People who work, read or eat in bed or on a sofa need a steady surface over the lap. They want a lap desk that carries a laptop, book or meal, tilts for reading, and folds flat to carry or store. A laptop must not slide off the slope. A tablet should stand at the back with its charging cable attached. A phone, and any loose piece of the desk, need closed storage that opens without clearing the top. When folded, the desk must stay shut if carried by any edge or turned over. It lives indoors, stands on mattresses and floors, and sees spills that are wiped up.

The maker is a small-furniture joinery works building 30,000 a year. Special tooling for the whole product may cost €30,000, and final assembly must need no skilled fitting. The ex-works cost should stay under €20.

| Need | Target or limit |
|---|---|
| Work surface | at least 500 x 300 mm |
| Folded size | at most 610 x 390 x 55 mm |
| Mass | at most 3.2 kg |
| Surface height, level | lowest setting 235 mm or less; at least 70 mm of adjustment |
| Lap room at the lowest setting | 380 mm wide, 140 mm high |
| Stance, to stay on a single bed | at most 850 mm |
| Slopes | at least four, from 25° or less to 40° or more |
| Load, level | 100 N, centred or all at one end |
| Load, tilted | 30 N at the raised edge |
| Tablet | up to 240 mm long, 10 mm thick |
| Mug base | up to 65 mm |
| Phone to store | 145 x 75 x 10 mm |

**Design reasoning**

**What the lap and the mattress ask for**

The hard combination is height against thickness. The surface must stand over 200 mm up, yet everything has to fold into 55 mm. The worst level load is 100 N at one end, which puts about 50 N on each of two legs. The worst tilted load is 30 N at the raised edge, where it has its longest lever.

I make the top 550 x 345 mm, which leaves room for a laptop with a mug beside it.

**One board and strips of the same wood**

A moulded plastic shell this size would use up the tooling budget by itself, and it is outside the maker's trade. Bamboo comes as three-ply board for the top and as planed or moulded strip for the frame, so ordinary saws and routers make nearly everything.

The top is 10 mm thick. At 15 mm it would add 0.55 x 0.345 x 0.005 m x 700 kg/m³ = 0.66 kg and take the desk past 3.2 kg.

**Legs that disappear inside the frame**

Legs folded beneath the frame would add their own 26 mm to its thickness and break the 55 mm limit. So they fold inside a frame of rails 38 mm deep. The stack is then 38 mm of rail, 10 mm of top and 2 mm of tablet-tray rim.

A one-piece leg long enough for the highest setting needs 280 mm from pivot to foot centre. Only 222 mm lies between each pivot and the middle of the desk, so opposite legs would collide. Each leg is therefore two 26 x 10 mm strips side by side, the lower sliding 90 mm along the upper. Shortened, a leg reaches 203 mm from its pivot and clears the centre rail by 9 mm. The price is that the user must shorten the legs before folding them.

A stretcher joins each pair of lower legs. Folded, both stretchers lie against the underside of the drawer runners.

Each foot has a 10 mm thick pad on its outer face, in line with the upper leg, which ends 2 mm short of it. Without the pads, 100 N on the very front or rear edge would act 43 mm outside the feet, and 4.3 N·m would beat the desk's own 3.4 N·m.

**Splay in place of braces**

Locking braces would hold upright legs, but they add parts and a step for the user. Instead the legs swing 30° past vertical and lean on bevels cut in the end rail and in the two short stubs beside the drawer. Weight then holds them open, except against a sideways push.

At 45° the same slide would give only 90 x cos 45° = 64 mm of height, short of the 70 mm asked.

With the legs extended, each bevel takes 50 N x 140 mm / 22 mm = 320 N. The contact is about 8 x 7 mm, so the pressure is 5.6 MPa, where laminated bamboo bears about 20 MPa across the grain. The M6 pivot carries about 300 N at 6.6 mm from the rail, which bends its thread core to about 190 MPa. If one leg took the whole 100 N, that would double to 380 MPa and bend an ordinary class 4.8 screw, which yields at 320 MPa. The pivots are therefore hexagon screws of class 10.9, which yield at 900 MPa.

A nylon shoulder washer bushes each leg. A lock nut and a wave washer keep friction in the pivots as the wood dries. Whether it holds the legs folded, against about 0.25 N·m a pair, is still to be tested.

**Holding the height**

An M6 bolt passes through the lower leg's slot, and a moulded wing knob clamps the two strips. The bolt's hexagon sits in a seat in the upper leg, so one hand can turn the knob. A 6 mm dowel in the same slot, 35 mm from the bolt, keeps the strips in line. The slot's ends stop the travel.

If one leg took the whole load, the clamp would have to hold 100 x cos 30° = 87 N. I estimate a hand-tight grip of 230 N, still to be tested.

**Tilting the whole top**

A split top would keep the mug level while the laptop tilts, but it needs a second panel and support under the seam. The cost aim decides for one panel, so the mug place works only when the top is level.

Friction hinges would have to hold 30 N x 328 mm = 9.8 N·m. Two plain flap hinges at the front and a prop of 4 mm spring wire do it more cheaply. The prop turns in a block under the top, 100 mm from the hinge, and drops into notches in the centre rail at 19, 29, 36, 43 and 47°.

The lowest slope loads the prop most. The edge load and the top's own 13 N give (30 x 328 + 13 x 156) x cos 19° / 65.5 mm = 170 N. The crossbar bends to 85 N x 12 mm / 6.3 mm³, about 165 MPa, which is easy for spring wire that yields above 1000 MPa. The steepest notch runs on under a hook that stops the top at 61°.

**Staying shut**

Two pairs of 6 x 5 mm magnets join the top to the rear rail, and a third pair holds the drawer. Each magnet is sunk 0.3 mm, so wood takes the contact. I estimate 9 N a pair. The top needs about 7.5 N when the closed desk is lifted by it, and a drawer with a phone weighs about 4 N.

A hand carrying the desk by the drawer's face hangs the rest of it, about 24 N, on the drawer, and 9 N of magnet would let go. So a latch under the right stretcher rises through a slot in the drawer's bottom as the legs fold, and holds the drawer until they open. It bears on 3 x 20 mm of fibreboard, at 24 N / 60 mm² = 0.4 MPa. The pull passes 9.5 mm from the leg pivots and the latch stands 127 mm from them, so a friction coefficient of 9.5 / 127 = 0.07 keeps it in the slot. Wood on fibreboard has more. The price is that the drawer must be shut before the right legs are folded.

**Storage, tablet and laptop**

A compartment under the top would mean clearing the laptop away each time, so storage is a drawer at the right end. It is 164 x 134 x 29 mm inside. Its grooved sides ride on two runners, and its rim ends 1 mm under the top, which closes it. Shut, its face stands 6 mm off the frame for fingertips.

The tablet stands in a moulded ABS tray set through the top, with cable openings in its floor and a pen socket at one end. Ribs hold the tablet's foot within 12.5 mm of the rear wall. A 73 mm recess, 1 mm deep, locates the mug.

The laptop stop is a loose bar with two pegs that plug into the top. It stows in the drawer.

**What 30,000 a year asks of the shapes**

The outer rails are sawn from planed strip and get finger joints at the corners. Legs come from moulded strip, each routed in one set-up, and all four are alike. The foot pads and the drawer's latch are cut from the same strip. Jig-drilled pilots place the hinges without fitting. The drawer bottom is 3 mm fibreboard with one slot.

Only the tray and the knob need moulds, so both have draft and no undercuts. The knob is moulded round a brass thread insert. The prop is bent with one radius and powder coated. Hinges, screws, nuts, washers, magnets and thread inserts are standard bought parts.

**Order of assembly**

The cross tie gets its magnet first. The rails, centre rail, runners, stubs and cross tie are glued into the frame, and the runners are also screwed. The prop's block is glued and screwed under the top, with the prop in it. The glued parts of the top, frame and legs are then varnished before the other hardware and the remaining magnets go in. The leg pairs are built and bolted to the frame. The top receives its tray, magnets and hinges, and is screwed to the front rail. The drawer goes in last, with the stop inside, and is shut once the right legs are open.

**Check against the brief**

- Work surface: met, 550 x 345 mm for the 500 x 300 mm asked.
- Folded size: met, 550 x 345 x 50 mm, within 610 x 390 x 55 mm.
- Mass: met, an estimated 2.7 kg of the 3.2 kg allowed.
- Height: met, 210 mm at the lowest (at most 235 mm) and 78 mm of adjustment (at least 70 mm).
- Lap room: met, about 430 mm wide and 161 mm high under the rails, over 380 and 140 mm.
- Stance: met, 660 mm with the legs short and 750 mm extended, under 850 mm.
- Slopes: met, five from 19 to 47°, where four from 25 to 40° would do.
- Level load: to be tested. With two legs sharing it, the stops and pivots hold by the sums above, and the pivot screws hold even if one leg takes it all, but the height depends on clamp friction.
- Tilted load: to be tested, as the same clamps carry it. The prop holds by the sum above at the lowest slope, its worst.
- Tablet: met with the top level, about 270 mm of clear length for 240 mm, and 12.5 mm at the foot for 10 mm.
- Laptop on the slope: to be tested. The stop stands 23 mm high, but the grip of its pegs isn't shown.
- Mug: met, 73 mm for a 65 mm base.
- Phone: met, 145 x 75 x 10 mm fits the drawer's 164 x 134 x 29 mm, even on top of the 10 mm thick stop.
- Spills: not shown. The top, frame and legs are varnished, but the laptop stop, the drawer and its fibreboard bottom must be too.
- Staying shut when carried: to be tested. At the drawer's end, where the face can take the grip, the latch holds by the sums above.
- Steady surface: not met against a sideways push, which can fold a leg. How far the feet sink into a mattress needs a trial.
- Final assembly: pilots spare skilled fitting at the hinges, but a fixed torque for the pivots' lock nuts has yet to be found.
- Tooling and unit cost: not costed. One panel, notches in place of friction hinges, two moulds and standard hardware serve them, but quotes must confirm €30,000 and €20 before release.

Some weak spots remain:

- The full 100 N on the very front or rear edge nearly tips the desk, even with the pads on its feet: 100 N x 33 mm = 3.3 N·m against 26.5 N x 139 mm = 3.7 N·m. That is close enough to need a tipping test.
- A sideways push above about half the load on a foot can fold that leg, if the ground grips. Each leg pair needs a catch that locks it open, at the price of the step that the splay saved. It has to be worked out how the catch can grip far enough from the pivot to be strong, still fold into the frame, and come free with one hand.
- The desk is no handhold. Someone getting up will lean on it all the same, and 300 N at a corner bends even the class 10.9 pivots, at 6 x 190 = 1140 MPa against 900 MPa. M8 pivots would bring that to about 460 MPa and have to be drawn in, with a larger contact at the bevels, where 6 x 5.6 = 34 MPa would crush the bamboo. The top is also to be laser-marked at its right front corner, before the varnish: "Max. 100 N (10 kg). Do not lean on this desk." The mark isn't in the model yet.
- The magnets lift the frame with the top, so one hand must hold it down while the other tilts. A thumb catch should replace them.
- With the legs open, the drawer has no outward stop and pulls right out. One runner must get such a stop.
- A hand holding the prop up can take the top past its hook. A stay cord to the frame must prevent that.

The model that follows doesn't have the catch that locks the legs open, and that holds up its release.

design.py (build123d, millimetres) builds the pieces and their assembly, and ends with product, the parts list, where each made piece names the folder of its shop programs. Its other words: bodies: what moves as one, the first standing still; joins: how the copies of a body hold; joints: a tree, each at 0 in the pose drawn; after: joints that move first; holds_by: the pair that keeps a setting, or hand, or load; lifted: off the floor for this move; stops: copies that meet at the end of a range; followers: pushed along until they touch; order: each copy with the way it comes from, and how far; show: about six seconds of the product at work; comes_out: pulls right out; prop: only held or worked on; carries: the load of its use; yearly: how many are made in a year; spec: the ratings, loads, sizes and flows of such a product.

FILE: design.py
"""Bamboo lap desk: tilting top, folding and extending legs, drawer, tablet slot and laptop stop."""
from math import acos, asin, atan2, cos, degrees, hypot, radians, sin, tan

from build123d import *


# Top
top_l, top_w, top_t, top_r, top_ease = 550, 345, 10, 15, 1.5
cup_at, cup_d, cup_depth = (191, 93), 73, 1
peg_at, peg_pitch, peg_hole = (-89, -146), 103, 4.4

# Slot insert
insert_at, insert_span = (-83, 113.5), 280      # span: between the centres of its round ends
trough_w, rim_w, wall, taper = 17, 5, 2, 1
pocket_r, pocket_y, pen_d, pen_wall = 19.5, -7, 15, 1.5
trough_depth = 16
port_l, port_w, port_pitch, port_y = 50, 7, 100, 2
rib_gap, rib_h, rib_t = 12.5, 7, 1.5            # ribs keep a device's foot within rib_gap of the rear wall
rib_pitch, rib_count, rib_mid = 20, 6, 75       # a row each side of the pocket
insert_play, root_r = 0.5, 0.5

# Frame, centred under the top
frame_l, frame_w = 508, 306
rail_h, rail_t, finger = 38, 12, 5.5
front_y, rear_y = -frame_w / 2, frame_w / 2
inner_w = frame_w - 2 * rail_t
long_gaps, end_gaps = (0, 2, 4, 6), (1, 3, 5)   # the fingers that are cut away, counted from the floor
glue_play, tenon_l = 0.1, 6
gap_w = finger + glue_play
bar_w, bar_r, tie_h, centre_h = 20, 3, 14, 22   # strips of the cross tie and the centre rail
runner_w, runner_t, runner_z = 20, finger, 21
centre_top, centre_l = runner_z + runner_t, inner_w + 2 * tenon_l
centre_z, tie_z = centre_top - centre_h / 2, runner_z - tie_h / 2

# Drawer
drawer_l = 180
drawer_w, drawer_z, drawer_out = 150, 5, 106
bottom_t, side_t, rebate = 3, 8, 3
side_h = 29                                     # walls and face rise to 1 mm under the top, which closes the drawer
groove_h, groove_depth = 6.5, 3
face_l, face_t, face_r, face_ease = 170, 6, 4, 3
field_l, field_h, field_t, field_y = 150, 16, 1, -4.5
side_z, face_h = drawer_z + bottom_t, bottom_t + side_h
end_l = drawer_w - 2 * (side_t - rebate)
drawer_play, runner_play = 1, 0.5
face_gap = 6                                    # shut against the cross tie, fingertips reach behind the face
drawer_shut = face_gap - drawer_out
stub_l = (frame_w - drawer_w) / 2 - drawer_play
runner_y = drawer_w / 2 - groove_depth + runner_play + runner_w / 2
runner_housing = runner_y + runner_w / 2 - drawer_w / 2 - drawer_play
tie_x, tie_l = frame_l / 2 + face_gap - drawer_l - bar_w / 2, 2 * runner_y + runner_w

# Laptop stop
stop_l, stop_h, stop_t, stop_end_h, stop_sweep = 150, 23, 10, 13, 22
stop_at, stop_angle = (-73, 4), 233.5           # as it lies in the drawer
peg_d, peg_out, peg_tip = 4.5, 9, 1.5           # 0.1 tight in the top's holes
peg_in, slit_w, slit_l = 14, 0.5, 14            # glued at its solid end; the slit end springs
peg_seat = peg_d + glue_play

# Legs
leg_w, leg_t, ease, stretcher_w = 26, 10, 1.5, 22
splay, bevel_h = 30, 7                          # an open leg leans on the bevel of the end rail or stub
pivot_z = runner_z - leg_t / 2                  # folded, both stretchers lie against the runners
pivot_x = frame_l / 2 - rail_t - (leg_w / 2 + (pivot_z - bevel_h) * sin(radians(splay))) / cos(radians(splay))
upper_head, upper_tip, lower_head, foot = -5, 162, 24, 190      # centres of the round ends, from the pivot; the upper leg clears the foot's pad
clamp_at, guide_at, stretcher_at, leg_travel = 118, 153, 176, 90
guide_d, guide_l = 6, 18
bolt_d, bolt_hole, pivot_hole, washer_t = 6, 6.5, 6.1, 1.6      # M6
washer_d, wide_washer_d, washer_bore, wave_t = 12, 18, 6.4, 0.5     # ISO 7089, ISO 7093, DIN 137
sleeve_d, sleeve_l, sleeve_bore = 8, 9, 6.2     # the nylon friction washer's shoulder bushes the leg
head_seat = (17, 10.2, 4.5)                     # keeps the 10 mm hexagon of an ISO 4017 M6 from turning
leg_slot_l = leg_travel + guide_at - clamp_at + bolt_d
leg_slot_x = (clamp_at - leg_travel + guide_at) / 2
stretcher_l, stretcher_x = inner_w - 2 * (washer_t + 2 * leg_t - tenon_l), pivot_x - stretcher_at
runner_start = -stretcher_x - stretcher_w / 2
latch_l, latch_w, latch_t = 55, 20, 3           # length from the middle of the right stretcher
latch_hook_l, latch_hook_h = 6, 8               # reaches through the drawer's bottom, even turned over
latch_slot = (10, 22)                           # 3 mm free behind the hook, 1 mm before it
latch_slot_x = stretcher_x + latch_l - 4 - (frame_l / 2 + face_gap - drawer_l / 2)
knob_d, knob_base, hub_d, hub_h, knob_draft = 20, 2.5, 15, 13, 2
wing_l, wing_t, wing_h = 30, 4, 20
bush_d, bush_l, bush_core = 9, 10, 4.9          # knurled M6 brass insert, moulded in; the thread's core

# Hinges, prop and catches
hinge_x, hinge_l, leaf_w, leaf_t, knuckle_r, pin_d = 165, 75, 15, 1.5, 2.5, 2
leaf_hole_y, leaf_pitch = 8, 18
leaf_hole_xs = [i * leaf_pitch for i in (-1.5, -0.5, 0.5, 1.5)]
hinge_y, hinge_z = front_y - knuckle_r, rail_h - knuckle_r      # in the corner between the front rail and the top's overhang
wire_d, prop_l, prop_w, prop_r, prop_gap = 4, 120, 44, 8, 6
block_l, block_w, block_t, block_groove, block_pitch = 60, 30, 9, 4.5, 22
prop_arm, hook_at, hook_seat, first_notch = 100, 110, 146, 163  # from the hinge
prop_y, prop_z = hinge_y + prop_arm, rail_h - block_groove / 2
prop_droop = degrees(asin((prop_z - centre_top - wire_d / 2) / prop_l))
notch_r, notch_depth, notch_ramp, notch_pitch, notch_count = 3, 4.5, 30, 14, 4
hook_depth, hook_beak = 11, 6                   # the steepest notch ends in a hook, which catches the prop and stops the top
notch_ys = [hinge_y + first_notch + notch_pitch * i for i in range(notch_count)]
magnet_d, magnet_t, magnet_hole = 6, 5, 6.1     # N42 discs in pairs, unlike poles facing: 9 N a pair
magnet_sink = 0.3                               # wood meets wood, and no magnet touches its mate
magnet_seat = magnet_t + magnet_sink
catch_xs = (-100, 100)                          # two pairs hold the top to the rear rail
screw_d, screw_head, screw_hole, pilot_d = 3, 6, 3.3, 2.1
top_pilot, rail_pilot, bar_pilot = 7.5, 9, 11.5

# Holes in the top
peg_holes = [(peg_at[0] + s * peg_pitch / 2, peg_at[1]) for s in (-1, 1)]
hinge_screw_xs = [s * hinge_x + x for s in (-1, 1) for x in leaf_hole_xs]
block_screws = [(0, prop_y + s * block_pitch / 2) for s in (-1, 1)]
top_pilots = [(x, hinge_y - leaf_hole_y) for x in hinge_screw_xs] + block_screws
catches = [(x, rear_y - rail_t / 2) for x in catch_xs]

ON_BASE = (Align.CENTER, Align.CENTER, Align.MIN)


def trough_outline(grow):
    """The trough with its half-round pocket, grown on all sides."""
    with BuildSketch() as outline:
        with Locations((0, pocket_y)):
            Circle(pocket_r + grow)
        split(bisect_by=Plane.XZ)
        SlotCenterToCenter(insert_span, trough_w + 2 * grow)
    return outline.sketch


def top_cutout():
    with BuildSketch() as cutout:
        with Locations(insert_at):
            add(trough_outline(wall + insert_play))
    return cutout.sketch


def make_top():
    """Three-ply bamboo board; its underside is z = 0."""
    with BuildPart() as top:
        with BuildSketch():
            RectangleRounded(top_l, top_w, top_r)
        extrude(amount=top_t)
        fillet(top.edges().filter_by(Plane.XY), top_ease)
        extrude(top_cutout(), amount=top_t, dir=(0, 0, 1), mode=Mode.SUBTRACT)
        with Locations(Plane.XY.offset(top_t)):
            with Locations(cup_at):
                Hole(cup_d / 2, cup_depth)
            with Locations(*peg_holes):
                Hole(peg_hole / 2)
        with Locations(*top_pilots):
            Hole(pilot_d / 2, top_pilot)
        with Locations(*catches):
            Hole(magnet_hole / 2, magnet_seat)  # pilots and magnet seats
    return top.part


def drafted(sketch, z, depth, radius=0):
    """A sketch set at height z and drawn down, narrowing by the mould's draft, its lower edge rounded."""
    with BuildPart() as plug:
        extrude(Pos(0, 0, z) * sketch, amount=depth, dir=(0, 0, -1))
        draft(plug.faces() - plug.faces().filter_by(Plane.XY), Plane.XY.offset(z), -taper)
        if radius:
            fillet(plug.edges().group_by(Axis.Z)[0], radius)
    return plug.part


def insert_blank():
    """The outside of the insert: the rim stands on z = 0, the body hangs below."""
    with BuildPart() as blank:
        extrude(trough_outline(rim_w), amount=wall, dir=(0, 0, 1))
        fillet(blank.edges().group_by(Axis.Z)[-1], wall / 2)
        add(drafted(trough_outline(wall), 0, trough_depth, wall))
    return blank.part


def insert_rib():
    """Stands on the floor against the front wall; its sloping top leads a device in."""
    with BuildPart() as rib:
        with BuildSketch():
            Rectangle(rib_t, trough_w - rib_gap + wall / 2, align=(Align.CENTER, Align.MAX))
        extrude(amount=trough_depth, taper=taper)
        split(bisect_by=Plane((0, 0, rib_h), z_dir=(0, 1, 1)), keep=Keep.BOTTOM)
    return Pos(0, trough_w / 2 - trough_depth * tan(radians(taper)) - rib_gap, wall - trough_depth) * rib.part


def make_insert():
    with BuildSketch() as hollows:
        add(trough_outline(0))
        with Locations((insert_span / 2, 0)):
            Circle(pen_d / 2 + pen_wall, mode=Mode.SUBTRACT)
        fillet(hollows.vertices().filter_by_position(Axis.X, -insert_span / 4, insert_span / 2).filter_by_position(Axis.Y, -trough_w, trough_w), 1)
        with Locations((insert_span / 2, 0)):
            Circle(pen_d / 2)
    with BuildSketch() as ports, Locations((0, port_y)), GridLocations(port_pitch, 0, 3, 1):
        SlotOverall(port_l, port_w)
    rib = insert_rib()
    with BuildPart() as insert:
        add(insert_blank())
        for face in hollows.faces():
            add(drafted(face, wall, trough_depth, root_r), mode=Mode.SUBTRACT)
        for face in ports.faces():
            add(drafted(face, wall - trough_depth, wall), mode=Mode.SUBTRACT)
        with Locations((-rib_mid, 0), (rib_mid, 0)), GridLocations(rib_pitch, 0, rib_count, 1):
            add(rib)
    return insert.part


def rail_blank(length, gaps, ends):
    """A rail on edge along x, its inner face toward +y, with box-joint fingers at the given ends."""
    with BuildPart() as rail:
        Box(length, rail_t, rail_h, align=ON_BASE)
        with Locations(*[(s * (length - rail_t) / 2, 0, i * finger - glue_play / 2) for s in ends for i in gaps]):
            Box(rail_t, rail_t, gap_w, align=ON_BASE, mode=Mode.SUBTRACT)
    return rail.part


def mortise(width, height):
    """Takes the end of a moulded strip, with room for glue."""
    with BuildSketch() as outline:
        RectangleRounded(width + glue_play, height + glue_play, bar_r)
    return outline.sketch


def long_rail():
    with BuildPart() as rail:
        add(rail_blank(frame_l, long_gaps, (-1, 1)))
        with BuildSketch(Plane.XZ.offset(-rail_t / 2)):     # mortise for the centre rail
            with Locations((0, centre_z)):
                add(mortise(bar_w, centre_h))
        extrude(amount=tenon_l, mode=Mode.SUBTRACT)
        with Locations(Plane.XZ), Locations((-pivot_x, pivot_z), (pivot_x, pivot_z)):
            Hole(pivot_hole / 2)
    return rail.part


def make_front_rail():
    with BuildPart() as rail:
        add(long_rail())
        with Locations(Plane.XZ.offset(rail_t / 2)), Locations(*[(x, hinge_z - leaf_hole_y) for x in hinge_screw_xs]):
            Hole(pilot_d / 2, rail_pilot)
    return rail.part


def make_rear_rail():
    with BuildPart() as rail:
        add(long_rail())
        with Locations(*[(x, 0, rail_h) for x in catch_xs]):
            Hole(magnet_hole / 2, magnet_seat)
    return rail.part


def leg_bevel(start, end):
    """What is cut off a rail's lower inner edge to seat the open legs."""
    with BuildPart() as wedge:
        with BuildSketch(Plane.YZ.offset(start)):
            Polygon((rail_t / 2, 0), (rail_t / 2, bevel_h), (rail_t / 2 - bevel_h * tan(radians(splay)), 0), align=None)
        extrude(amount=end - start)
    return wedge.part


def make_end_rail():
    with BuildPart() as rail:
        add(rail_blank(frame_w, end_gaps, (-1, 1)))
        add(leg_bevel(-inner_w / 2, inner_w / 2), mode=Mode.SUBTRACT)
    return rail.part


def make_stub(corner):
    """A short rail beside the drawer; corner is the end (-1 or 1) that has the fingers."""
    with BuildPart() as stub:
        add(rail_blank(stub_l, end_gaps, (corner,)))
        add(leg_bevel(*sorted((corner * (stub_l / 2 - rail_t), -corner * stub_l / 2))), mode=Mode.SUBTRACT)
        with Locations((-corner * (stub_l - runner_housing) / 2, 0, runner_z)):
            Box(runner_housing, rail_t, gap_w, align=ON_BASE, mode=Mode.SUBTRACT)
    return stub.part


def make_front_stub():
    return make_stub(-1)


def make_rear_stub():
    return make_stub(1)


def strip(length, width, height, radius):
    """A moulded strip with rounded edges, centred and lying along x."""
    with BuildPart() as moulding:
        with BuildSketch(Plane.YZ):
            RectangleRounded(width, height, radius)
        extrude(amount=length / 2, both=True)
    return moulding.part


def notch_line(x):
    """A ratchet notch in (length, height): a ramp toward the hinge, a round root, an upright rear face."""
    a, root, above = radians(notch_ramp), centre_h / 2 - notch_depth + notch_r, centre_h / 2 + 1
    touch = (x - notch_r * sin(a), root - notch_r * cos(a))
    with BuildLine() as notch:
        Line((touch[0] - (above - touch[1]) / tan(a), above), touch)
        ThreePointArc(touch, (x, root - notch_r), (x + notch_r, root))
        Line((x + notch_r, root), (x + notch_r, above))
    return notch.wire()


def hook_line():
    """The steepest notch: its level floor runs toward the hinge and in under a beak."""
    front, rear, floor, above = hinge_y + hook_at, hinge_y + hook_seat, centre_h / 2 - hook_depth, centre_h / 2 + 1
    roof = floor + 2 * notch_r
    with BuildLine() as hook:
        Polyline((front + hook_beak, above), (front + hook_beak, roof), (front, roof))
        ThreePointArc((front, roof), (front - notch_r, floor + notch_r), (front, floor))
        FilletPolyline((front, floor), (rear + notch_r, floor), (rear + notch_r, above), radius=notch_r)
    return hook.wire()


def make_centre_rail():
    with BuildPart() as rail:
        add(strip(centre_l, bar_w, centre_h, bar_r))
        with BuildSketch(Plane.XZ):
            for notch in (hook_line(), *map(notch_line, notch_ys)):
                add(Face(notch.close()))
        extrude(amount=bar_w, both=True, mode=Mode.SUBTRACT)
        with Locations(*[(s * runner_y, 0, runner_z - centre_z) for s in (-1, 1)]):
            Box(runner_w + glue_play, bar_w, runner_t, align=ON_BASE, mode=Mode.SUBTRACT)
            Hole(pilot_d / 2, bar_pilot)
    return rail.part


def make_cross_tie():
    """Ties the runners together, stops the drawer and carries the magnet that holds it shut."""
    with BuildPart() as tie:
        add(strip(tie_l, bar_w, tie_h, bar_r))
        with Locations((-runner_y, 0, tie_h / 2), (runner_y, 0, tie_h / 2)):
            Hole(pilot_d / 2, bar_pilot)
        with Locations(Plane.XZ.offset(bar_w / 2)):
            Hole(magnet_hole / 2, magnet_seat)
    return tie.part


def make_runner():
    """Carries the drawer and stops both pairs of legs when they fold; x = 0 lies over the middle of the centre rail."""
    with BuildPart() as runner:
        with Locations((runner_start, 0)):
            Box(frame_l / 2 - runner_start, runner_w, runner_t, align=(Align.MIN, Align.CENTER, Align.MIN))
        with Locations((0, 0, runner_t), (tie_x, 0, runner_t)):
            CounterSinkHole(screw_hole / 2, screw_head / 2, counter_sink_angle=90)
    return runner.part


def leg_blank(start, end):
    """A leg with round ends about start and end; its outer face is z = 0."""
    with BuildPart() as leg:
        with Locations(((start + end) / 2, 0, leg_t / 2)):
            add(strip(end - start + leg_w, leg_w, leg_t, ease))
        with BuildSketch(), Locations(((start + end) / 2, 0)):
            SlotCenterToCenter(end - start, leg_w)
        extrude(amount=leg_t, mode=Mode.INTERSECT)
    return leg.part


def make_upper_leg():
    with BuildPart() as leg:
        add(leg_blank(upper_head, upper_tip))
        Hole(sleeve_d / 2)
        with Locations((clamp_at, 0)):
            Hole(bolt_hole / 2)
        with Locations((guide_at, 0)):
            Hole((guide_d + glue_play) / 2)
        with BuildSketch(), Locations((clamp_at, 0)):
            SlotOverall(*head_seat[:2])
        extrude(amount=head_seat[2], mode=Mode.SUBTRACT)
    return leg.part


def make_lower_leg():
    with BuildPart() as leg:
        add(leg_blank(lower_head, foot))
        with BuildSketch(), Locations((leg_slot_x, 0)):
            SlotOverall(leg_slot_l, bolt_hole)
        extrude(amount=leg_t, mode=Mode.SUBTRACT)
        with BuildSketch(Plane.XY.offset(leg_t)), Locations((stretcher_at, 0)):
            add(mortise(stretcher_w, leg_t))
        extrude(amount=-tenon_l, mode=Mode.SUBTRACT)
    return leg.part


def make_stretcher():
    return strip(stretcher_l, stretcher_w, leg_t, bar_r)


def make_drawer_latch():
    """Glued under the right stretcher; x runs toward the pivots. While the legs are folded, its hook holds the drawer."""
    heel, root = stretcher_w / 2 - bar_r, latch_l - latch_hook_l
    with BuildPart() as latch:
        with BuildSketch(Plane.XZ):
            Polygon((-heel, 0), (latch_l, 0), (latch_l, latch_hook_h), (root, latch_hook_h),
                    (root, latch_t), (heel, latch_t), (heel, leg_t), (-heel, leg_t), align=None)
        extrude(amount=latch_w / 2, both=True)
    return latch.part


def rod(d, length):
    with BuildPart() as body:
        Cylinder(d / 2, length, align=ON_BASE)
    return body.part


def make_guide_dowel():
    return rod(guide_d, guide_l)


def make_foot_pad():
    """Brings the foot out in line with the upper leg, against tipping."""
    return rod(leg_w, leg_t)


def make_peg():
    with BuildPart() as peg:
        Cylinder(peg_d / 2, peg_in + peg_out, align=ON_BASE)
        fillet(peg.edges().sort_by(Axis.Z)[-1], peg_tip)
        with Locations((0, 0, peg_in + peg_out - slit_l)):
            Box(peg_d, slit_w, slit_l, align=ON_BASE, mode=Mode.SUBTRACT)
    return peg.part


def make_knob():
    with BuildPart() as knob:
        with BuildSketch():
            Circle(knob_d / 2)
        extrude(amount=knob_base, taper=knob_draft)
        with BuildSketch():
            Circle(hub_d / 2)
        extrude(amount=hub_h, taper=knob_draft)
        fillet(knob.edges().filter_by(GeomType.CIRCLE).filter_by_position(Axis.Z, knob_base, hub_h).sort_by(SortBy.RADIUS)[:2], 1)
        with BuildSketch():
            RectangleRounded(wing_l, wing_t, ease)
        extrude(amount=wing_h, taper=taper)
        fillet(knob.edges().group_by(Axis.Z)[-1], 1)
        Hole(bush_d / 2, bush_l)
    return knob.part


def make_prop():
    """A wire loop that turns about x; its ends stop 6 mm apart inside the prop block."""
    with BuildPart() as prop:
        with BuildLine() as path:
            FilletPolyline((prop_gap / 2, 0), (prop_w / 2, 0), (prop_w / 2, prop_l), (-prop_w / 2, prop_l),
                           (-prop_w / 2, 0), (-prop_gap / 2, 0), radius=prop_r)
        with BuildSketch(Plane.YZ.offset(prop_gap / 2)):
            Circle(wire_d / 2)
        sweep(path=path.wire())
    return prop.part


def make_prop_block():
    """The grooved face, z = 0, is glued and screwed to the top."""
    with BuildPart() as block:
        Box(block_l, block_w, block_t, align=ON_BASE)
        Box(block_groove, block_w, block_groove, align=ON_BASE, mode=Mode.SUBTRACT)
        with Locations((-block_pitch / 2, 0, block_t), (block_pitch / 2, 0, block_t)):
            CounterSinkHole(screw_hole / 2, screw_head / 2, counter_sink_angle=90)
    return block.part


def side_section():
    """Corners of the drawer side's moulding in (y, z); the groove is in the outer face, y = 0."""
    high = runner_z + runner_t - side_z
    return [(0, 0), (side_t, 0), (side_t, side_h), (0, side_h), (0, high),
            (groove_depth, high), (groove_depth, high - groove_h), (0, high - groove_h)]


def make_drawer_side():
    with BuildPart() as side:
        with BuildSketch(Plane.YZ):
            Polygon(*side_section(), align=None)
        extrude(amount=drawer_l / 2, both=True)
        with Locations(*[(s * (drawer_l - side_t) / 2, side_t - rebate / 2) for s in (-1, 1)]):
            Box(side_t, rebate, side_h, align=ON_BASE, mode=Mode.SUBTRACT)
    return side.part


def make_drawer_front():
    with BuildPart() as front:
        Box(side_t, end_l, side_h, align=ON_BASE)
    return front.part


def make_drawer_back():
    with BuildPart() as back:
        add(make_drawer_front())
        with Locations(Plane.YZ.offset(-side_t / 2)), Locations((0, tie_z - side_z)):
            Hole(magnet_hole / 2, magnet_seat)
    return back.part


def make_drawer_bottom():
    with BuildPart() as bottom:
        Box(drawer_l, drawer_w, bottom_t, align=ON_BASE)
        with Locations((latch_slot_x, 0)):
            Box(*latch_slot, bottom_t, align=ON_BASE, mode=Mode.SUBTRACT)
    return bottom.part


def face_field():
    with BuildSketch() as field, Locations((0, field_y)):
        RectangleRounded(field_l, field_h, field_t)
    return field.sketch


def make_drawer_face():
    with BuildPart() as face:
        with BuildSketch():
            RectangleRounded(face_l, face_h, face_r)
        extrude(amount=face_t)
        fillet(face.edges().group_by(Axis.Z)[-1], face_ease)
        extrude(face_field(), amount=face_t + field_t, dir=(0, 0, 1))
    return face.part


def stop_outline():
    with BuildSketch() as outline:
        with BuildLine():
            crown = (stop_l / 2 - stop_sweep, stop_h)
            Polyline((0, 0), (stop_l / 2, 0), (stop_l / 2, stop_end_h))
            TangentArc(crown, (stop_l / 2, stop_end_h), tangent=(1, 0))
            Line(crown, (0, stop_h))
            mirror(about=Plane.YZ)
        make_face()
    return outline.sketch

def make_stop_bar():
    """Lies on its side; the edge y = 0 stands on the top in use."""
    with BuildPart() as bar:
        with Locations((0, stop_h / 2, stop_t / 2)):
            add(strip(stop_l, stop_h, stop_t, ease))
        extrude(stop_outline(), amount=stop_t, dir=(0, 0, 1), mode=Mode.INTERSECT)
        with Locations(Plane.XZ), Locations((-peg_pitch / 2, stop_t / 2), (peg_pitch / 2, stop_t / 2)):
            Hole(peg_seat / 2, peg_in)
    return bar.part


# Bought parts
def leaf_blank(knuckles):
    """A leaf of a 75 x 30 flap hinge about x, countersunk on the knuckle's side, its knuckles in the given fifths of the length."""
    with BuildPart() as leaf:
        with Locations((0, (leaf_w + knuckle_r) / 2, knuckle_r - leaf_t)):
            Box(hinge_l, leaf_w - knuckle_r, leaf_t, align=ON_BASE)
        for i in knuckles:
            with BuildSketch(Plane.YZ.offset(i * hinge_l / 5)):
                Circle(knuckle_r)
                with Locations((knuckle_r / 2, knuckle_r - leaf_t / 2)):
                    Rectangle(knuckle_r, leaf_t)
            extrude(amount=hinge_l / 10 - 0.05, both=True)
        with Locations(*[Location((x, leaf_hole_y, knuckle_r - leaf_t), (180, 0, 0)) for x in leaf_hole_xs]):
            CounterSinkHole(screw_hole / 2, screw_head / 2, counter_sink_angle=90)
    return leaf.part


def make_rail_leaf():
    with BuildPart() as leaf:
        add(leaf_blank((-2, 0, 2)))
        Cylinder(pin_d / 2 - 0.05, hinge_l - 0.1, rotation=(0, 90, 0))
    return leaf.part


def make_top_leaf():
    with BuildPart() as leaf:
        add(leaf_blank((-1, 1)))
        Cylinder(pin_d / 2, hinge_l, rotation=(0, 90, 0), mode=Mode.SUBTRACT)
    return leaf.part


def turned(*profile):
    with BuildPart() as body:
        with BuildSketch(Plane.XZ):
            Polygon(*profile, align=None)
        revolve(axis=Axis.Z)
    return body.part


def make_wood_screw(length):
    r = screw_d / 2
    return turned((0, 0), (0, -length), (0.1, -length), (r, 3.6 - length), (r, -r), (screw_head / 2, 0))


def ring(outside, bore, height):
    return turned((bore / 2, 0), (outside / 2, 0), (outside / 2, height), (bore / 2, height))


def make_friction_washer():
    """Its flange lies between rail and leg, its shoulder in the leg."""
    return turned((sleeve_bore / 2, -washer_t), (washer_d / 2, -washer_t), (washer_d / 2, 0), (sleeve_d / 2, 0),
                  (sleeve_d / 2, sleeve_l), (sleeve_bore / 2, sleeve_l))


def make_knob_insert():
    return ring(bush_d, bolt_d, -bush_l)


def make_pivot_screw():
    with BuildPart() as screw:
        with BuildSketch():
            RegularPolygon(5, 6, major_radius=False)
        extrude(amount=4)
        with BuildSketch():
            Circle(bolt_d / 2)
        extrude(amount=-35)
    return screw.part

def make_clamp_bolt():
    with BuildPart() as bolt:
        with BuildSketch():
            RegularPolygon(5, 6, major_radius=False)
        extrude(amount=4)
        with BuildSketch():
            Circle(bolt_d / 2)
        extrude(amount=-25)
    return bolt.part


def make_lock_nut():
    with BuildPart() as nut:
        with BuildSketch():
            RegularPolygon(5, 6, major_radius=False)
        extrude(amount=5.2)
        Cylinder(4.5, 7, align=ON_BASE)
        Hole(bolt_d / 2)
    return nut.part


def propped(y, depth, pulled=False):
    """The angles of top and prop when the crossbar is pushed or pulled into the round root at y."""
    arm, root = (prop_arm, prop_z - hinge_z), (y - hinge_y, centre_top - depth + notch_r - hinge_z)
    a, b, c = hypot(*arm), prop_l + (notch_r - wire_d / 2) * (1 if pulled else -1), hypot(*root)
    rise = atan2(root[1], root[0]) + acos((a * a + c * c - b * b) / (2 * a * c))
    return degrees(rise - atan2(arm[1], arm[0])), prop_droop - 180 + degrees(acos((a * a + b * b - c * c) / (2 * a * b)))


tilt_open, prop_open = propped(hinge_y + hook_at, hook_depth, pulled=True)
tilt_shown, _ = propped(notch_ys[0], notch_depth)

# Places. A leg's x runs from its pivot to its foot, its z from its outer face inward; left pair first, front first.
FLIP = Rot(180, 0, 0)
leg_places = [Plane((sx * pivot_x, sy * (inner_w / 2 - washer_t), pivot_z), x_dir=(-sx, 0, 0), z_dir=(0, -sy, 0)).location
              for sx in (-1, 1) for sy in (-1, 1)]
knob_places = [p * Pos(clamp_at, 0, 2 * leg_t + washer_t) for p in leg_places]
hinge_places = [Pos(s * hinge_x, hinge_y, hinge_z) for s in (-1, 1)]
top_leaves = [p * Rot(0, 0, 180) for p in hinge_places]         # forward, under the overhang
rail_leaves = [p * Rot(-90, 0, 0) for p in hinge_places]        # down the rail's face
leaf_screws = [Pos(x, leaf_hole_y, knuckle_r - leaf_t) * FLIP for x in leaf_hole_xs]
drawer_place = Pos(frame_l / 2 + drawer_out, 0, 0)              # the back of the drawer's face
stop_place = drawer_place * Pos(*stop_at, side_z) * Rot(0, 0, stop_angle)

if __name__ == "__main__":
    upper_leg, lower_leg, stretcher, guide, knob = make_upper_leg(), make_lower_leg(), make_stretcher(), make_guide_dowel(), make_knob()
    runner, drawer_side, peg, magnet = make_runner(), make_drawer_side(), make_peg(), rod(magnet_d, magnet_t)
    assembly = Compound(children=[
        Pos(0, front_y + rail_t / 2) * make_front_rail(),  # Front rail
        Pos(0, rear_y - rail_t / 2) * Rot(0, 0, 180) * make_rear_rail(),  # Rear rail
        Pos(-(frame_l - rail_t) / 2, 0) * Rot(0, 0, -90) * make_end_rail(),  # End rail
        Pos((frame_l - rail_t) / 2, front_y + stub_l / 2) * Rot(0, 0, 90) * make_front_stub(),  # Front stub
        Pos((frame_l - rail_t) / 2, rear_y - stub_l / 2) * Rot(0, 0, 90) * make_rear_stub(),  # Rear stub
        Pos(0, 0, centre_z) * Rot(0, 0, 90) * make_centre_rail(),  # Centre rail
        Pos(tie_x, 0, tie_z) * Rot(0, 0, 90) * make_cross_tie(),  # Cross tie
        *[Pos(0, s * runner_y, runner_z) * runner for s in (-1, 1)],  # Runner
        *[Pos(x, s * runner_y, runner_z + runner_t) * make_wood_screw(16) for x in (0, tie_x) for s in (-1, 1)],  # Runner screw
        Pos(0, 0, rail_h) * make_top(),  # Top
        Pos(*insert_at, rail_h + top_t) * make_insert(),  # Slot insert
        Pos(0, prop_y, prop_z) * Rot(-prop_droop, 0, 0) * make_prop(),  # Prop
        Pos(0, prop_y, rail_h) * FLIP * Rot(0, 0, 90) * make_prop_block(),  # Prop block
        *[Pos(*p, rail_h - block_t) * FLIP * make_wood_screw(16) for p in block_screws],  # Block screw
        *[p * make_top_leaf() for p in top_leaves],  # Top leaf
        *[p * make_rail_leaf() for p in rail_leaves],  # Rail leaf
        *[p * q * make_wood_screw(8) for p in top_leaves for q in leaf_screws],  # Top leaf screw
        *[p * q * make_wood_screw(10) for p in rail_leaves for q in leaf_screws],  # Rail leaf screw
        *[Pos(*p, z) * magnet for z in (rail_h + magnet_sink, rail_h - magnet_seat) for p in catches],  # Catch magnet
        *[p * upper_leg for p in leg_places],  # Upper leg
        *[p * Pos(0, 0, leg_t) * lower_leg for p in leg_places],  # Lower leg
        *[Pos(s * stretcher_x, 0, pivot_z) * Rot(0, 0, 90) * stretcher for s in (-1, 1)],  # Stretcher
        *[p * Pos(foot, 0) * make_foot_pad() for p in leg_places],  # Foot pad
        Pos(stretcher_x, 0, pivot_z - 1.5 * leg_t) * make_drawer_latch(),  # Drawer latch
        *[p * Pos(guide_at, 0) * guide for p in leg_places],  # Guide dowel
        *[p * Pos(0, 0, -washer_t - rail_t) * FLIP * make_pivot_screw() for p in leg_places],  # Pivot screw
        *[p * make_friction_washer() for p in leg_places],  # Friction washer
        *[p * Pos(0, 0, leg_t) * ring(washer_d, washer_bore, washer_t) for p in leg_places],  # Pivot washer
        *[p * Pos(0, 0, leg_t + washer_t) * ring(washer_d, washer_bore, wave_t) for p in leg_places],  # Wave washer
        *[p * Pos(0, 0, leg_t + washer_t + wave_t) * make_lock_nut() for p in leg_places],  # Lock nut
        *[p * Pos(clamp_at, 0, head_seat[2]) * FLIP * make_clamp_bolt() for p in leg_places],  # Clamp bolt
        *[p * Pos(0, 0, -washer_t) * ring(wide_washer_d, washer_bore, washer_t) for p in knob_places],  # Clamp washer
        *[p * knob for p in knob_places],  # Knob
        *[p * FLIP * make_knob_insert() for p in knob_places],  # Knob insert
        drawer_place * Pos(-drawer_l / 2, 0, drawer_z) * make_drawer_bottom(),  # Drawer bottom
        *[drawer_place * Pos(-drawer_l / 2, 0) * Rot(0, 0, a) * Pos(0, -drawer_w / 2, side_z) * drawer_side for a in (0, 180)],  # Drawer side
        drawer_place * Pos(-side_t / 2, 0, side_z) * make_drawer_front(),  # Drawer front
        drawer_place * Pos(side_t / 2 - drawer_l, 0, side_z) * make_drawer_back(),  # Drawer back
        drawer_place * Pos(0, 0, drawer_z + face_h / 2) * Plane.YZ.location * make_drawer_face(),  # Drawer face
        drawer_place * Pos(magnet_sink - drawer_l, 0, tie_z) * Rot(0, 90, 0) * magnet,  # Drawer magnet-1
        Pos(tie_x + bar_w / 2 - magnet_seat, 0, tie_z) * Rot(0, 90, 0) * magnet,  # Drawer magnet-2
        stop_place * make_stop_bar(),  # Stop bar
        *[stop_place * Pos(s * peg_pitch / 2, peg_in, stop_t / 2) * Rot(90, 0, 0) * peg for s in (-1, 1)],  # Peg
    ])


def copies(names, *numbers):
    return [f"{name}-{n}" for name in names.split(", ") for n in numbers or (1,)]


def made(name, material="bamboo", finish="bamboo"):
    return {name: {"folder": name.lower().replace(" ", "_"), "material": material, "finish": finish}}


def put(names, *numbers, way=(0, 0, 1), travel=40):
    return {"put": [names] if names.startswith("@") else copies(names, *numbers), "from": list(way), "travel": travel}


def leg_frame(name, front, rear):
    """The steps that build one H-shaped pair of legs: glued and varnished first, then bolted."""
    steps = [{"put": copies("Stretcher", rear // 2)}, put("Lower leg", front, way=FRONT), put("Lower leg", rear, way=REAR),
             put("Foot pad", front, way=FRONT), put("Foot pad", rear, way=REAR),
             *([put("Drawer latch", way=DOWN)] if name == "right pair" else [])]
    for n, out, inward in ((front, FRONT, REAR), (rear, REAR, FRONT)):
        steps += [{"group": f"upper {n}", "steps": [{"put": copies("Upper leg", n)}, put("Guide dowel, Friction washer", n, way=out)]},
                  put(f"@upper {n}", way=out), put("Clamp bolt", n, way=out), put("Clamp washer", n, way=inward, travel=15),
                  # The knob comes out of the mould with its insert in it
                  {"group": f"knob {n}", "steps": [{"put": copies("Knob insert", n)}, put("Knob", n, way=inward)]},
                  put(f"@knob {n}", way=inward, travel=15)]
    return [{"group": name, "steps": steps}, put(f"@{name}", way=DOWN),
            *[step for n, out, inward in ((front, FRONT, REAR), (rear, REAR, FRONT)) for step in (
                put("Pivot screw", n, way=out), *[put(name, n, way=inward, travel=15) for name in ("Pivot washer", "Wave washer", "Lock nut")])]]


LEFT, RIGHT, FRONT, REAR, DOWN = (-1, 0, 0), (1, 0, 0), (0, -1, 0), (0, 1, 0), (0, 0, -1)
pairs = {"left": (-1, 1, 2), "right": (1, 3, 4)}
hinge = {"bought": "flap hinge 75 x 30", "material": "steel DC01", "finish": "zinc steel", "grams": 18}
bamboo = ("Top, Front rail, Rear rail, End rail, Front stub, Rear stub, Centre rail, Cross tie, Runner, Prop block, Upper leg, "
          "Lower leg, Foot pad, Stretcher, Drawer latch, Guide dowel, Drawer side, Drawer front, Drawer back, Drawer face, Stop bar, Peg")

product = {
    "name": "Bamboo lap desk",
    "yearly": 30000,
    "pieces": {
        **{k: v for name in bamboo.split(", ") for k, v in made(name).items()},
        **made("Drawer bottom", "MDF", "MDF"),
        **made("Slot insert", "ABS", "black plastic"),
        **made("Knob", "ABS", "black plastic"),
        **made("Prop", "spring steel", "black paint"),
        "Top leaf": hinge, "Rail leaf": hinge,
        "Top leaf screw": {"bought": "WOOD 3x8"}, "Rail leaf screw": {"bought": "WOOD 3x10"},
        "Runner screw": {"bought": "WOOD 3x16"}, "Block screw": {"bought": "WOOD 3x16"},
        "Catch magnet": {"bought": "MAGNET 6x5"}, "Drawer magnet": {"bought": "MAGNET 6x5"},
        "Pivot screw": {"bought": "ISO4017 M6x35"},     # class 10.9, as one leg may take the whole load
        "Lock nut": {"bought": "ISO7040 M6"},
        "Friction washer": {"bought": "nylon shoulder washer M6, flange 12 x 1.6, shoulder 8 x 9", "material": "PA6",
                            "finish": "white plastic", "grams": 0.4},
        "Pivot washer": {"bought": "ISO7089 M6"},
        "Wave washer": {"bought": "DIN137 M6"},     # keeps the pivot's friction as the bamboo dries
        "Clamp bolt": {"bought": "ISO4017 M6x25"},
        "Clamp washer": {"bought": "wide washer 6.4 x 18 x 1.6 (ISO 7093)", "material": "steel DC01", "finish": "zinc steel", "grams": 2.8},
        "Knob insert": {"bought": "knurled moulded-in insert M6 x 10, 9 outside", "material": "brass C360", "finish": "brass", "grams": 3.5,
                        "threads": [{"male": False, "d": bolt_d, "pitch": 1, "from": [0, 0, 0], "to": [0, 0, -bush_l]}]},
    },
    "bodies": {
        "frame": copies("Front rail"),
        "top": copies("Top, Slot insert, Prop block") + copies("Top leaf, Block screw, Catch magnet", 1, 2)
               + copies("Top leaf screw", *range(1, 9)),
        "prop": copies("Prop"),
        "drawer": copies("Drawer bottom, Drawer front, Drawer back, Drawer face, Drawer magnet, Stop bar") + copies("Drawer side, Peg", 1, 2),
        **{f"{side} legs": copies("Upper leg, Friction washer, Guide dowel, Clamp bolt, Clamp washer", f, r) for side, (_, f, r) in pairs.items()},
        **{f"{side} feet": copies("Lower leg, Foot pad", f, r) + copies("Stretcher", r // 2)
           + (copies("Drawer latch") if side == "right" else []) for side, (_, f, r) in pairs.items()},
        **{f"knob {n}": copies("Knob, Knob insert", n) for n in (1, 2, 3, 4)},
    },
    "joins": [
        # Wood glue on bare bamboo, before the varnish; epoxy for the magnets, elastic adhesive under the insert's rim
        *[[a, b, "glue"] for a, others in {
            "Front rail-1": copies("End rail, Front stub, Centre rail"),
            "Rear rail-1": copies("End rail, Rear stub, Centre rail") + copies("Catch magnet", 3, 4),
            "Runner-1": copies("Front stub, Centre rail, Cross tie"),
            "Runner-2": copies("Rear stub, Centre rail, Cross tie"),
            "Cross tie-1": copies("Drawer magnet", 2),
            "Top-1": copies("Prop block, Slot insert") + copies("Catch magnet", 1, 2),
            "Stretcher-1": copies("Lower leg", 1, 2),
            "Stretcher-2": copies("Lower leg", 3, 4) + copies("Drawer latch"),
            "Drawer bottom-1": copies("Drawer front, Drawer back") + copies("Drawer side", 1, 2),
            "Drawer front-1": copies("Drawer face") + copies("Drawer side", 1, 2),
            "Drawer back-1": copies("Drawer magnet") + copies("Drawer side", 1, 2),
            "Stop bar-1": copies("Peg", 1, 2)}.items() for b in others],
        *[[*copies("Guide dowel, Upper leg", n), "glue"] for n in (1, 2, 3, 4)],
        *[[*copies("Foot pad, Lower leg", n), "glue"] for n in (1, 2, 3, 4)],
        *[[*copies("Knob, Knob insert", n), "overmould"] for n in (1, 2, 3, 4)],
        ["Stop bar-1", "Drawer bottom-1", "rests"],     # stowed; in use it is lifted out and plugged into the top
    ],
    "joints": [
        {"name": "drawer", "type": "slide", "on": "frame", "moves": "drawer", "at": [frame_l / 2, 0, runner_z], "axis": RIGHT,
         "range": [drawer_shut, drawer_l - drawer_out], "comes_out": True,
         "after": {"right fold": 90 + splay}},      # folded, the right legs latch the drawer
        # The prop holds the top in five notches, 19 to 47 degrees; lifted further, it slides under the hook and stays the top
        {"name": "tilt", "type": "hinge", "on": "frame", "moves": "top", "at": [0, hinge_y, hinge_z], "axis": RIGHT,
         "range": [0, tilt_open], "holds_by": ["Prop-1", "Centre rail-1"]},
        {"name": "prop", "type": "hinge", "on": "top", "moves": "prop", "at": [0, prop_y, prop_z], "axis": RIGHT,
         "range": [prop_open, prop_droop]},
        *[{"name": f"{side} fold", "type": "hinge", "on": "frame", "moves": f"{side} legs", "at": [s * pivot_x, 0, pivot_z],
           "axis": [0, -s, 0], "range": [0, 90 + splay], "lifted": True, "holds_by": [f"Friction washer-{f}", "Front rail-1"]}
          for side, (s, f, r) in pairs.items()],
        *[{"name": f"{side} height", "type": "slide", "on": f"{side} legs", "moves": f"{side} feet", "at": [s * pivot_x, 0, pivot_z],
           "axis": [-s, 0, 0], "range": [0, leg_travel], "lifted": True, "holds_by": copies("Clamp washer, Lower leg", f),
           "after": {f"{side} fold": 90 + splay, f"knob {f}": 180, f"knob {r}": 180}} for side, (s, f, r) in pairs.items()],
        *[{"name": f"knob {n}", "type": "screw", "on": f"{side} legs", "moves": f"knob {n}", "at": knob_places[n - 1].position,
           "axis": inward, "pitch": 1, "range": [0, 8 * 360], "comes_out": True, "after": {f"{side} fold": 90 + splay}}
          for side, (s, f, r) in pairs.items() for n, inward in ((f, REAR), (r, FRONT))],
    ],
    # The prop's weight drops it into the notches; to lower the top a hand swings it clear
    "followers": [{"joint": "prop", "between": ["Prop-1", "Centre rail-1"], "toward": -1}],
    "stops": [
        {"joint": "drawer", "at": drawer_shut, "between": ["Drawer back-1", "Cross tie-1"]},
        {"joint": "tilt", "at": 0, "between": ["Top-1", "Rear rail-1"]},
        {"joint": "tilt", "at": tilt_open, "between": ["Prop-1", "Centre rail-1"]},
        {"joint": "left fold", "at": 0, "between": ["Stretcher-1", "Runner-1"]},
        {"joint": "right fold", "at": 0, "between": ["Stretcher-2", "Runner-1"]},
        {"joint": "left fold", "at": 90 + splay, "between": ["Upper leg-1", "End rail-1"]},
        {"joint": "right fold", "at": 90 + splay, "between": ["Upper leg-3", "Front stub-1"]},
        *[{"joint": f"{side} height", "at": at, "between": copies(f"{pin}, Lower leg", f)}
          for side, (_, f, _) in pairs.items() for at, pin in ((0, "Guide dowel"), (leg_travel, "Clamp bolt"))],
    ],
    "order": [
        {"put": copies("Front rail")}, put("Centre rail", way=REAR), put("Rear rail", way=REAR), put("End rail", way=LEFT),
        put("Runner", 1, 2), put("Front stub, Rear stub", way=RIGHT),
        {"group": "tie", "steps": [{"put": copies("Cross tie")}, put("Drawer magnet", 2, way=RIGHT)]}, put("@tie", way=DOWN),
        put("Runner screw", 1, 2, 3, 4), put("Catch magnet", 3, 4),
        *leg_frame("left pair", 1, 2), *leg_frame("right pair", 3, 4),
        {"group": "top", "steps": [
            {"put": copies("Top")}, put("Prop", way=DOWN), put("Prop block", way=DOWN), put("Block screw", 1, 2, way=DOWN),
            put("Slot insert"), put("Catch magnet", 1, 2, way=DOWN), put("Top leaf, Rail leaf", 1, way=DOWN),
            put("Top leaf, Rail leaf", 2, way=DOWN), put("Top leaf screw", *range(1, 9), way=DOWN)]},
        put("@top"), put("Rail leaf screw", *range(1, 9), way=FRONT),
        {"group": "drawer", "steps": [
            {"put": copies("Drawer bottom")}, put("Drawer side", 1, 2), put("Drawer front, Drawer back"), put("Drawer face", way=RIGHT),
            put("Drawer magnet", way=LEFT),
            {"group": "stop", "steps": [{"put": copies("Stop bar")},
                                        put("Peg", 1, 2, way=(sin(radians(stop_angle)), -cos(radians(stop_angle)), 0))]},
            put("@stop")]},
        put("@drawer", way=RIGHT, travel=drawer_l),
    ],
    "show": [
        {"move": {"left fold": 90 + splay, "right fold": 90 + splay}, "seconds": 1.5},
        {"move": {"drawer": drawer_shut}, "seconds": 1},
        {"move": {f"knob {n}": 180 for n in (1, 2, 3, 4)}, "seconds": 0.4},
        {"move": {"left height": leg_travel, "right height": leg_travel}, "seconds": 1},
        {"move": {f"knob {n}": 0 for n in (1, 2, 3, 4)}, "seconds": 0.4},
        {"move": {"tilt": tilt_shown + 1.5}, "seconds": 1.2},
        {"move": {"tilt": tilt_shown + 0.2}, "seconds": 0.3},
        {"move": {"drawer": 0}, "seconds": 0.8},
    ],
    "carries": [{"on": ["Top-1"], "newtons": 100}],
    "spec": {"size": [None, top_w, rail_h + top_t + wall], "loads": [{"on": "Top-1", "newtons": 100}]},
}
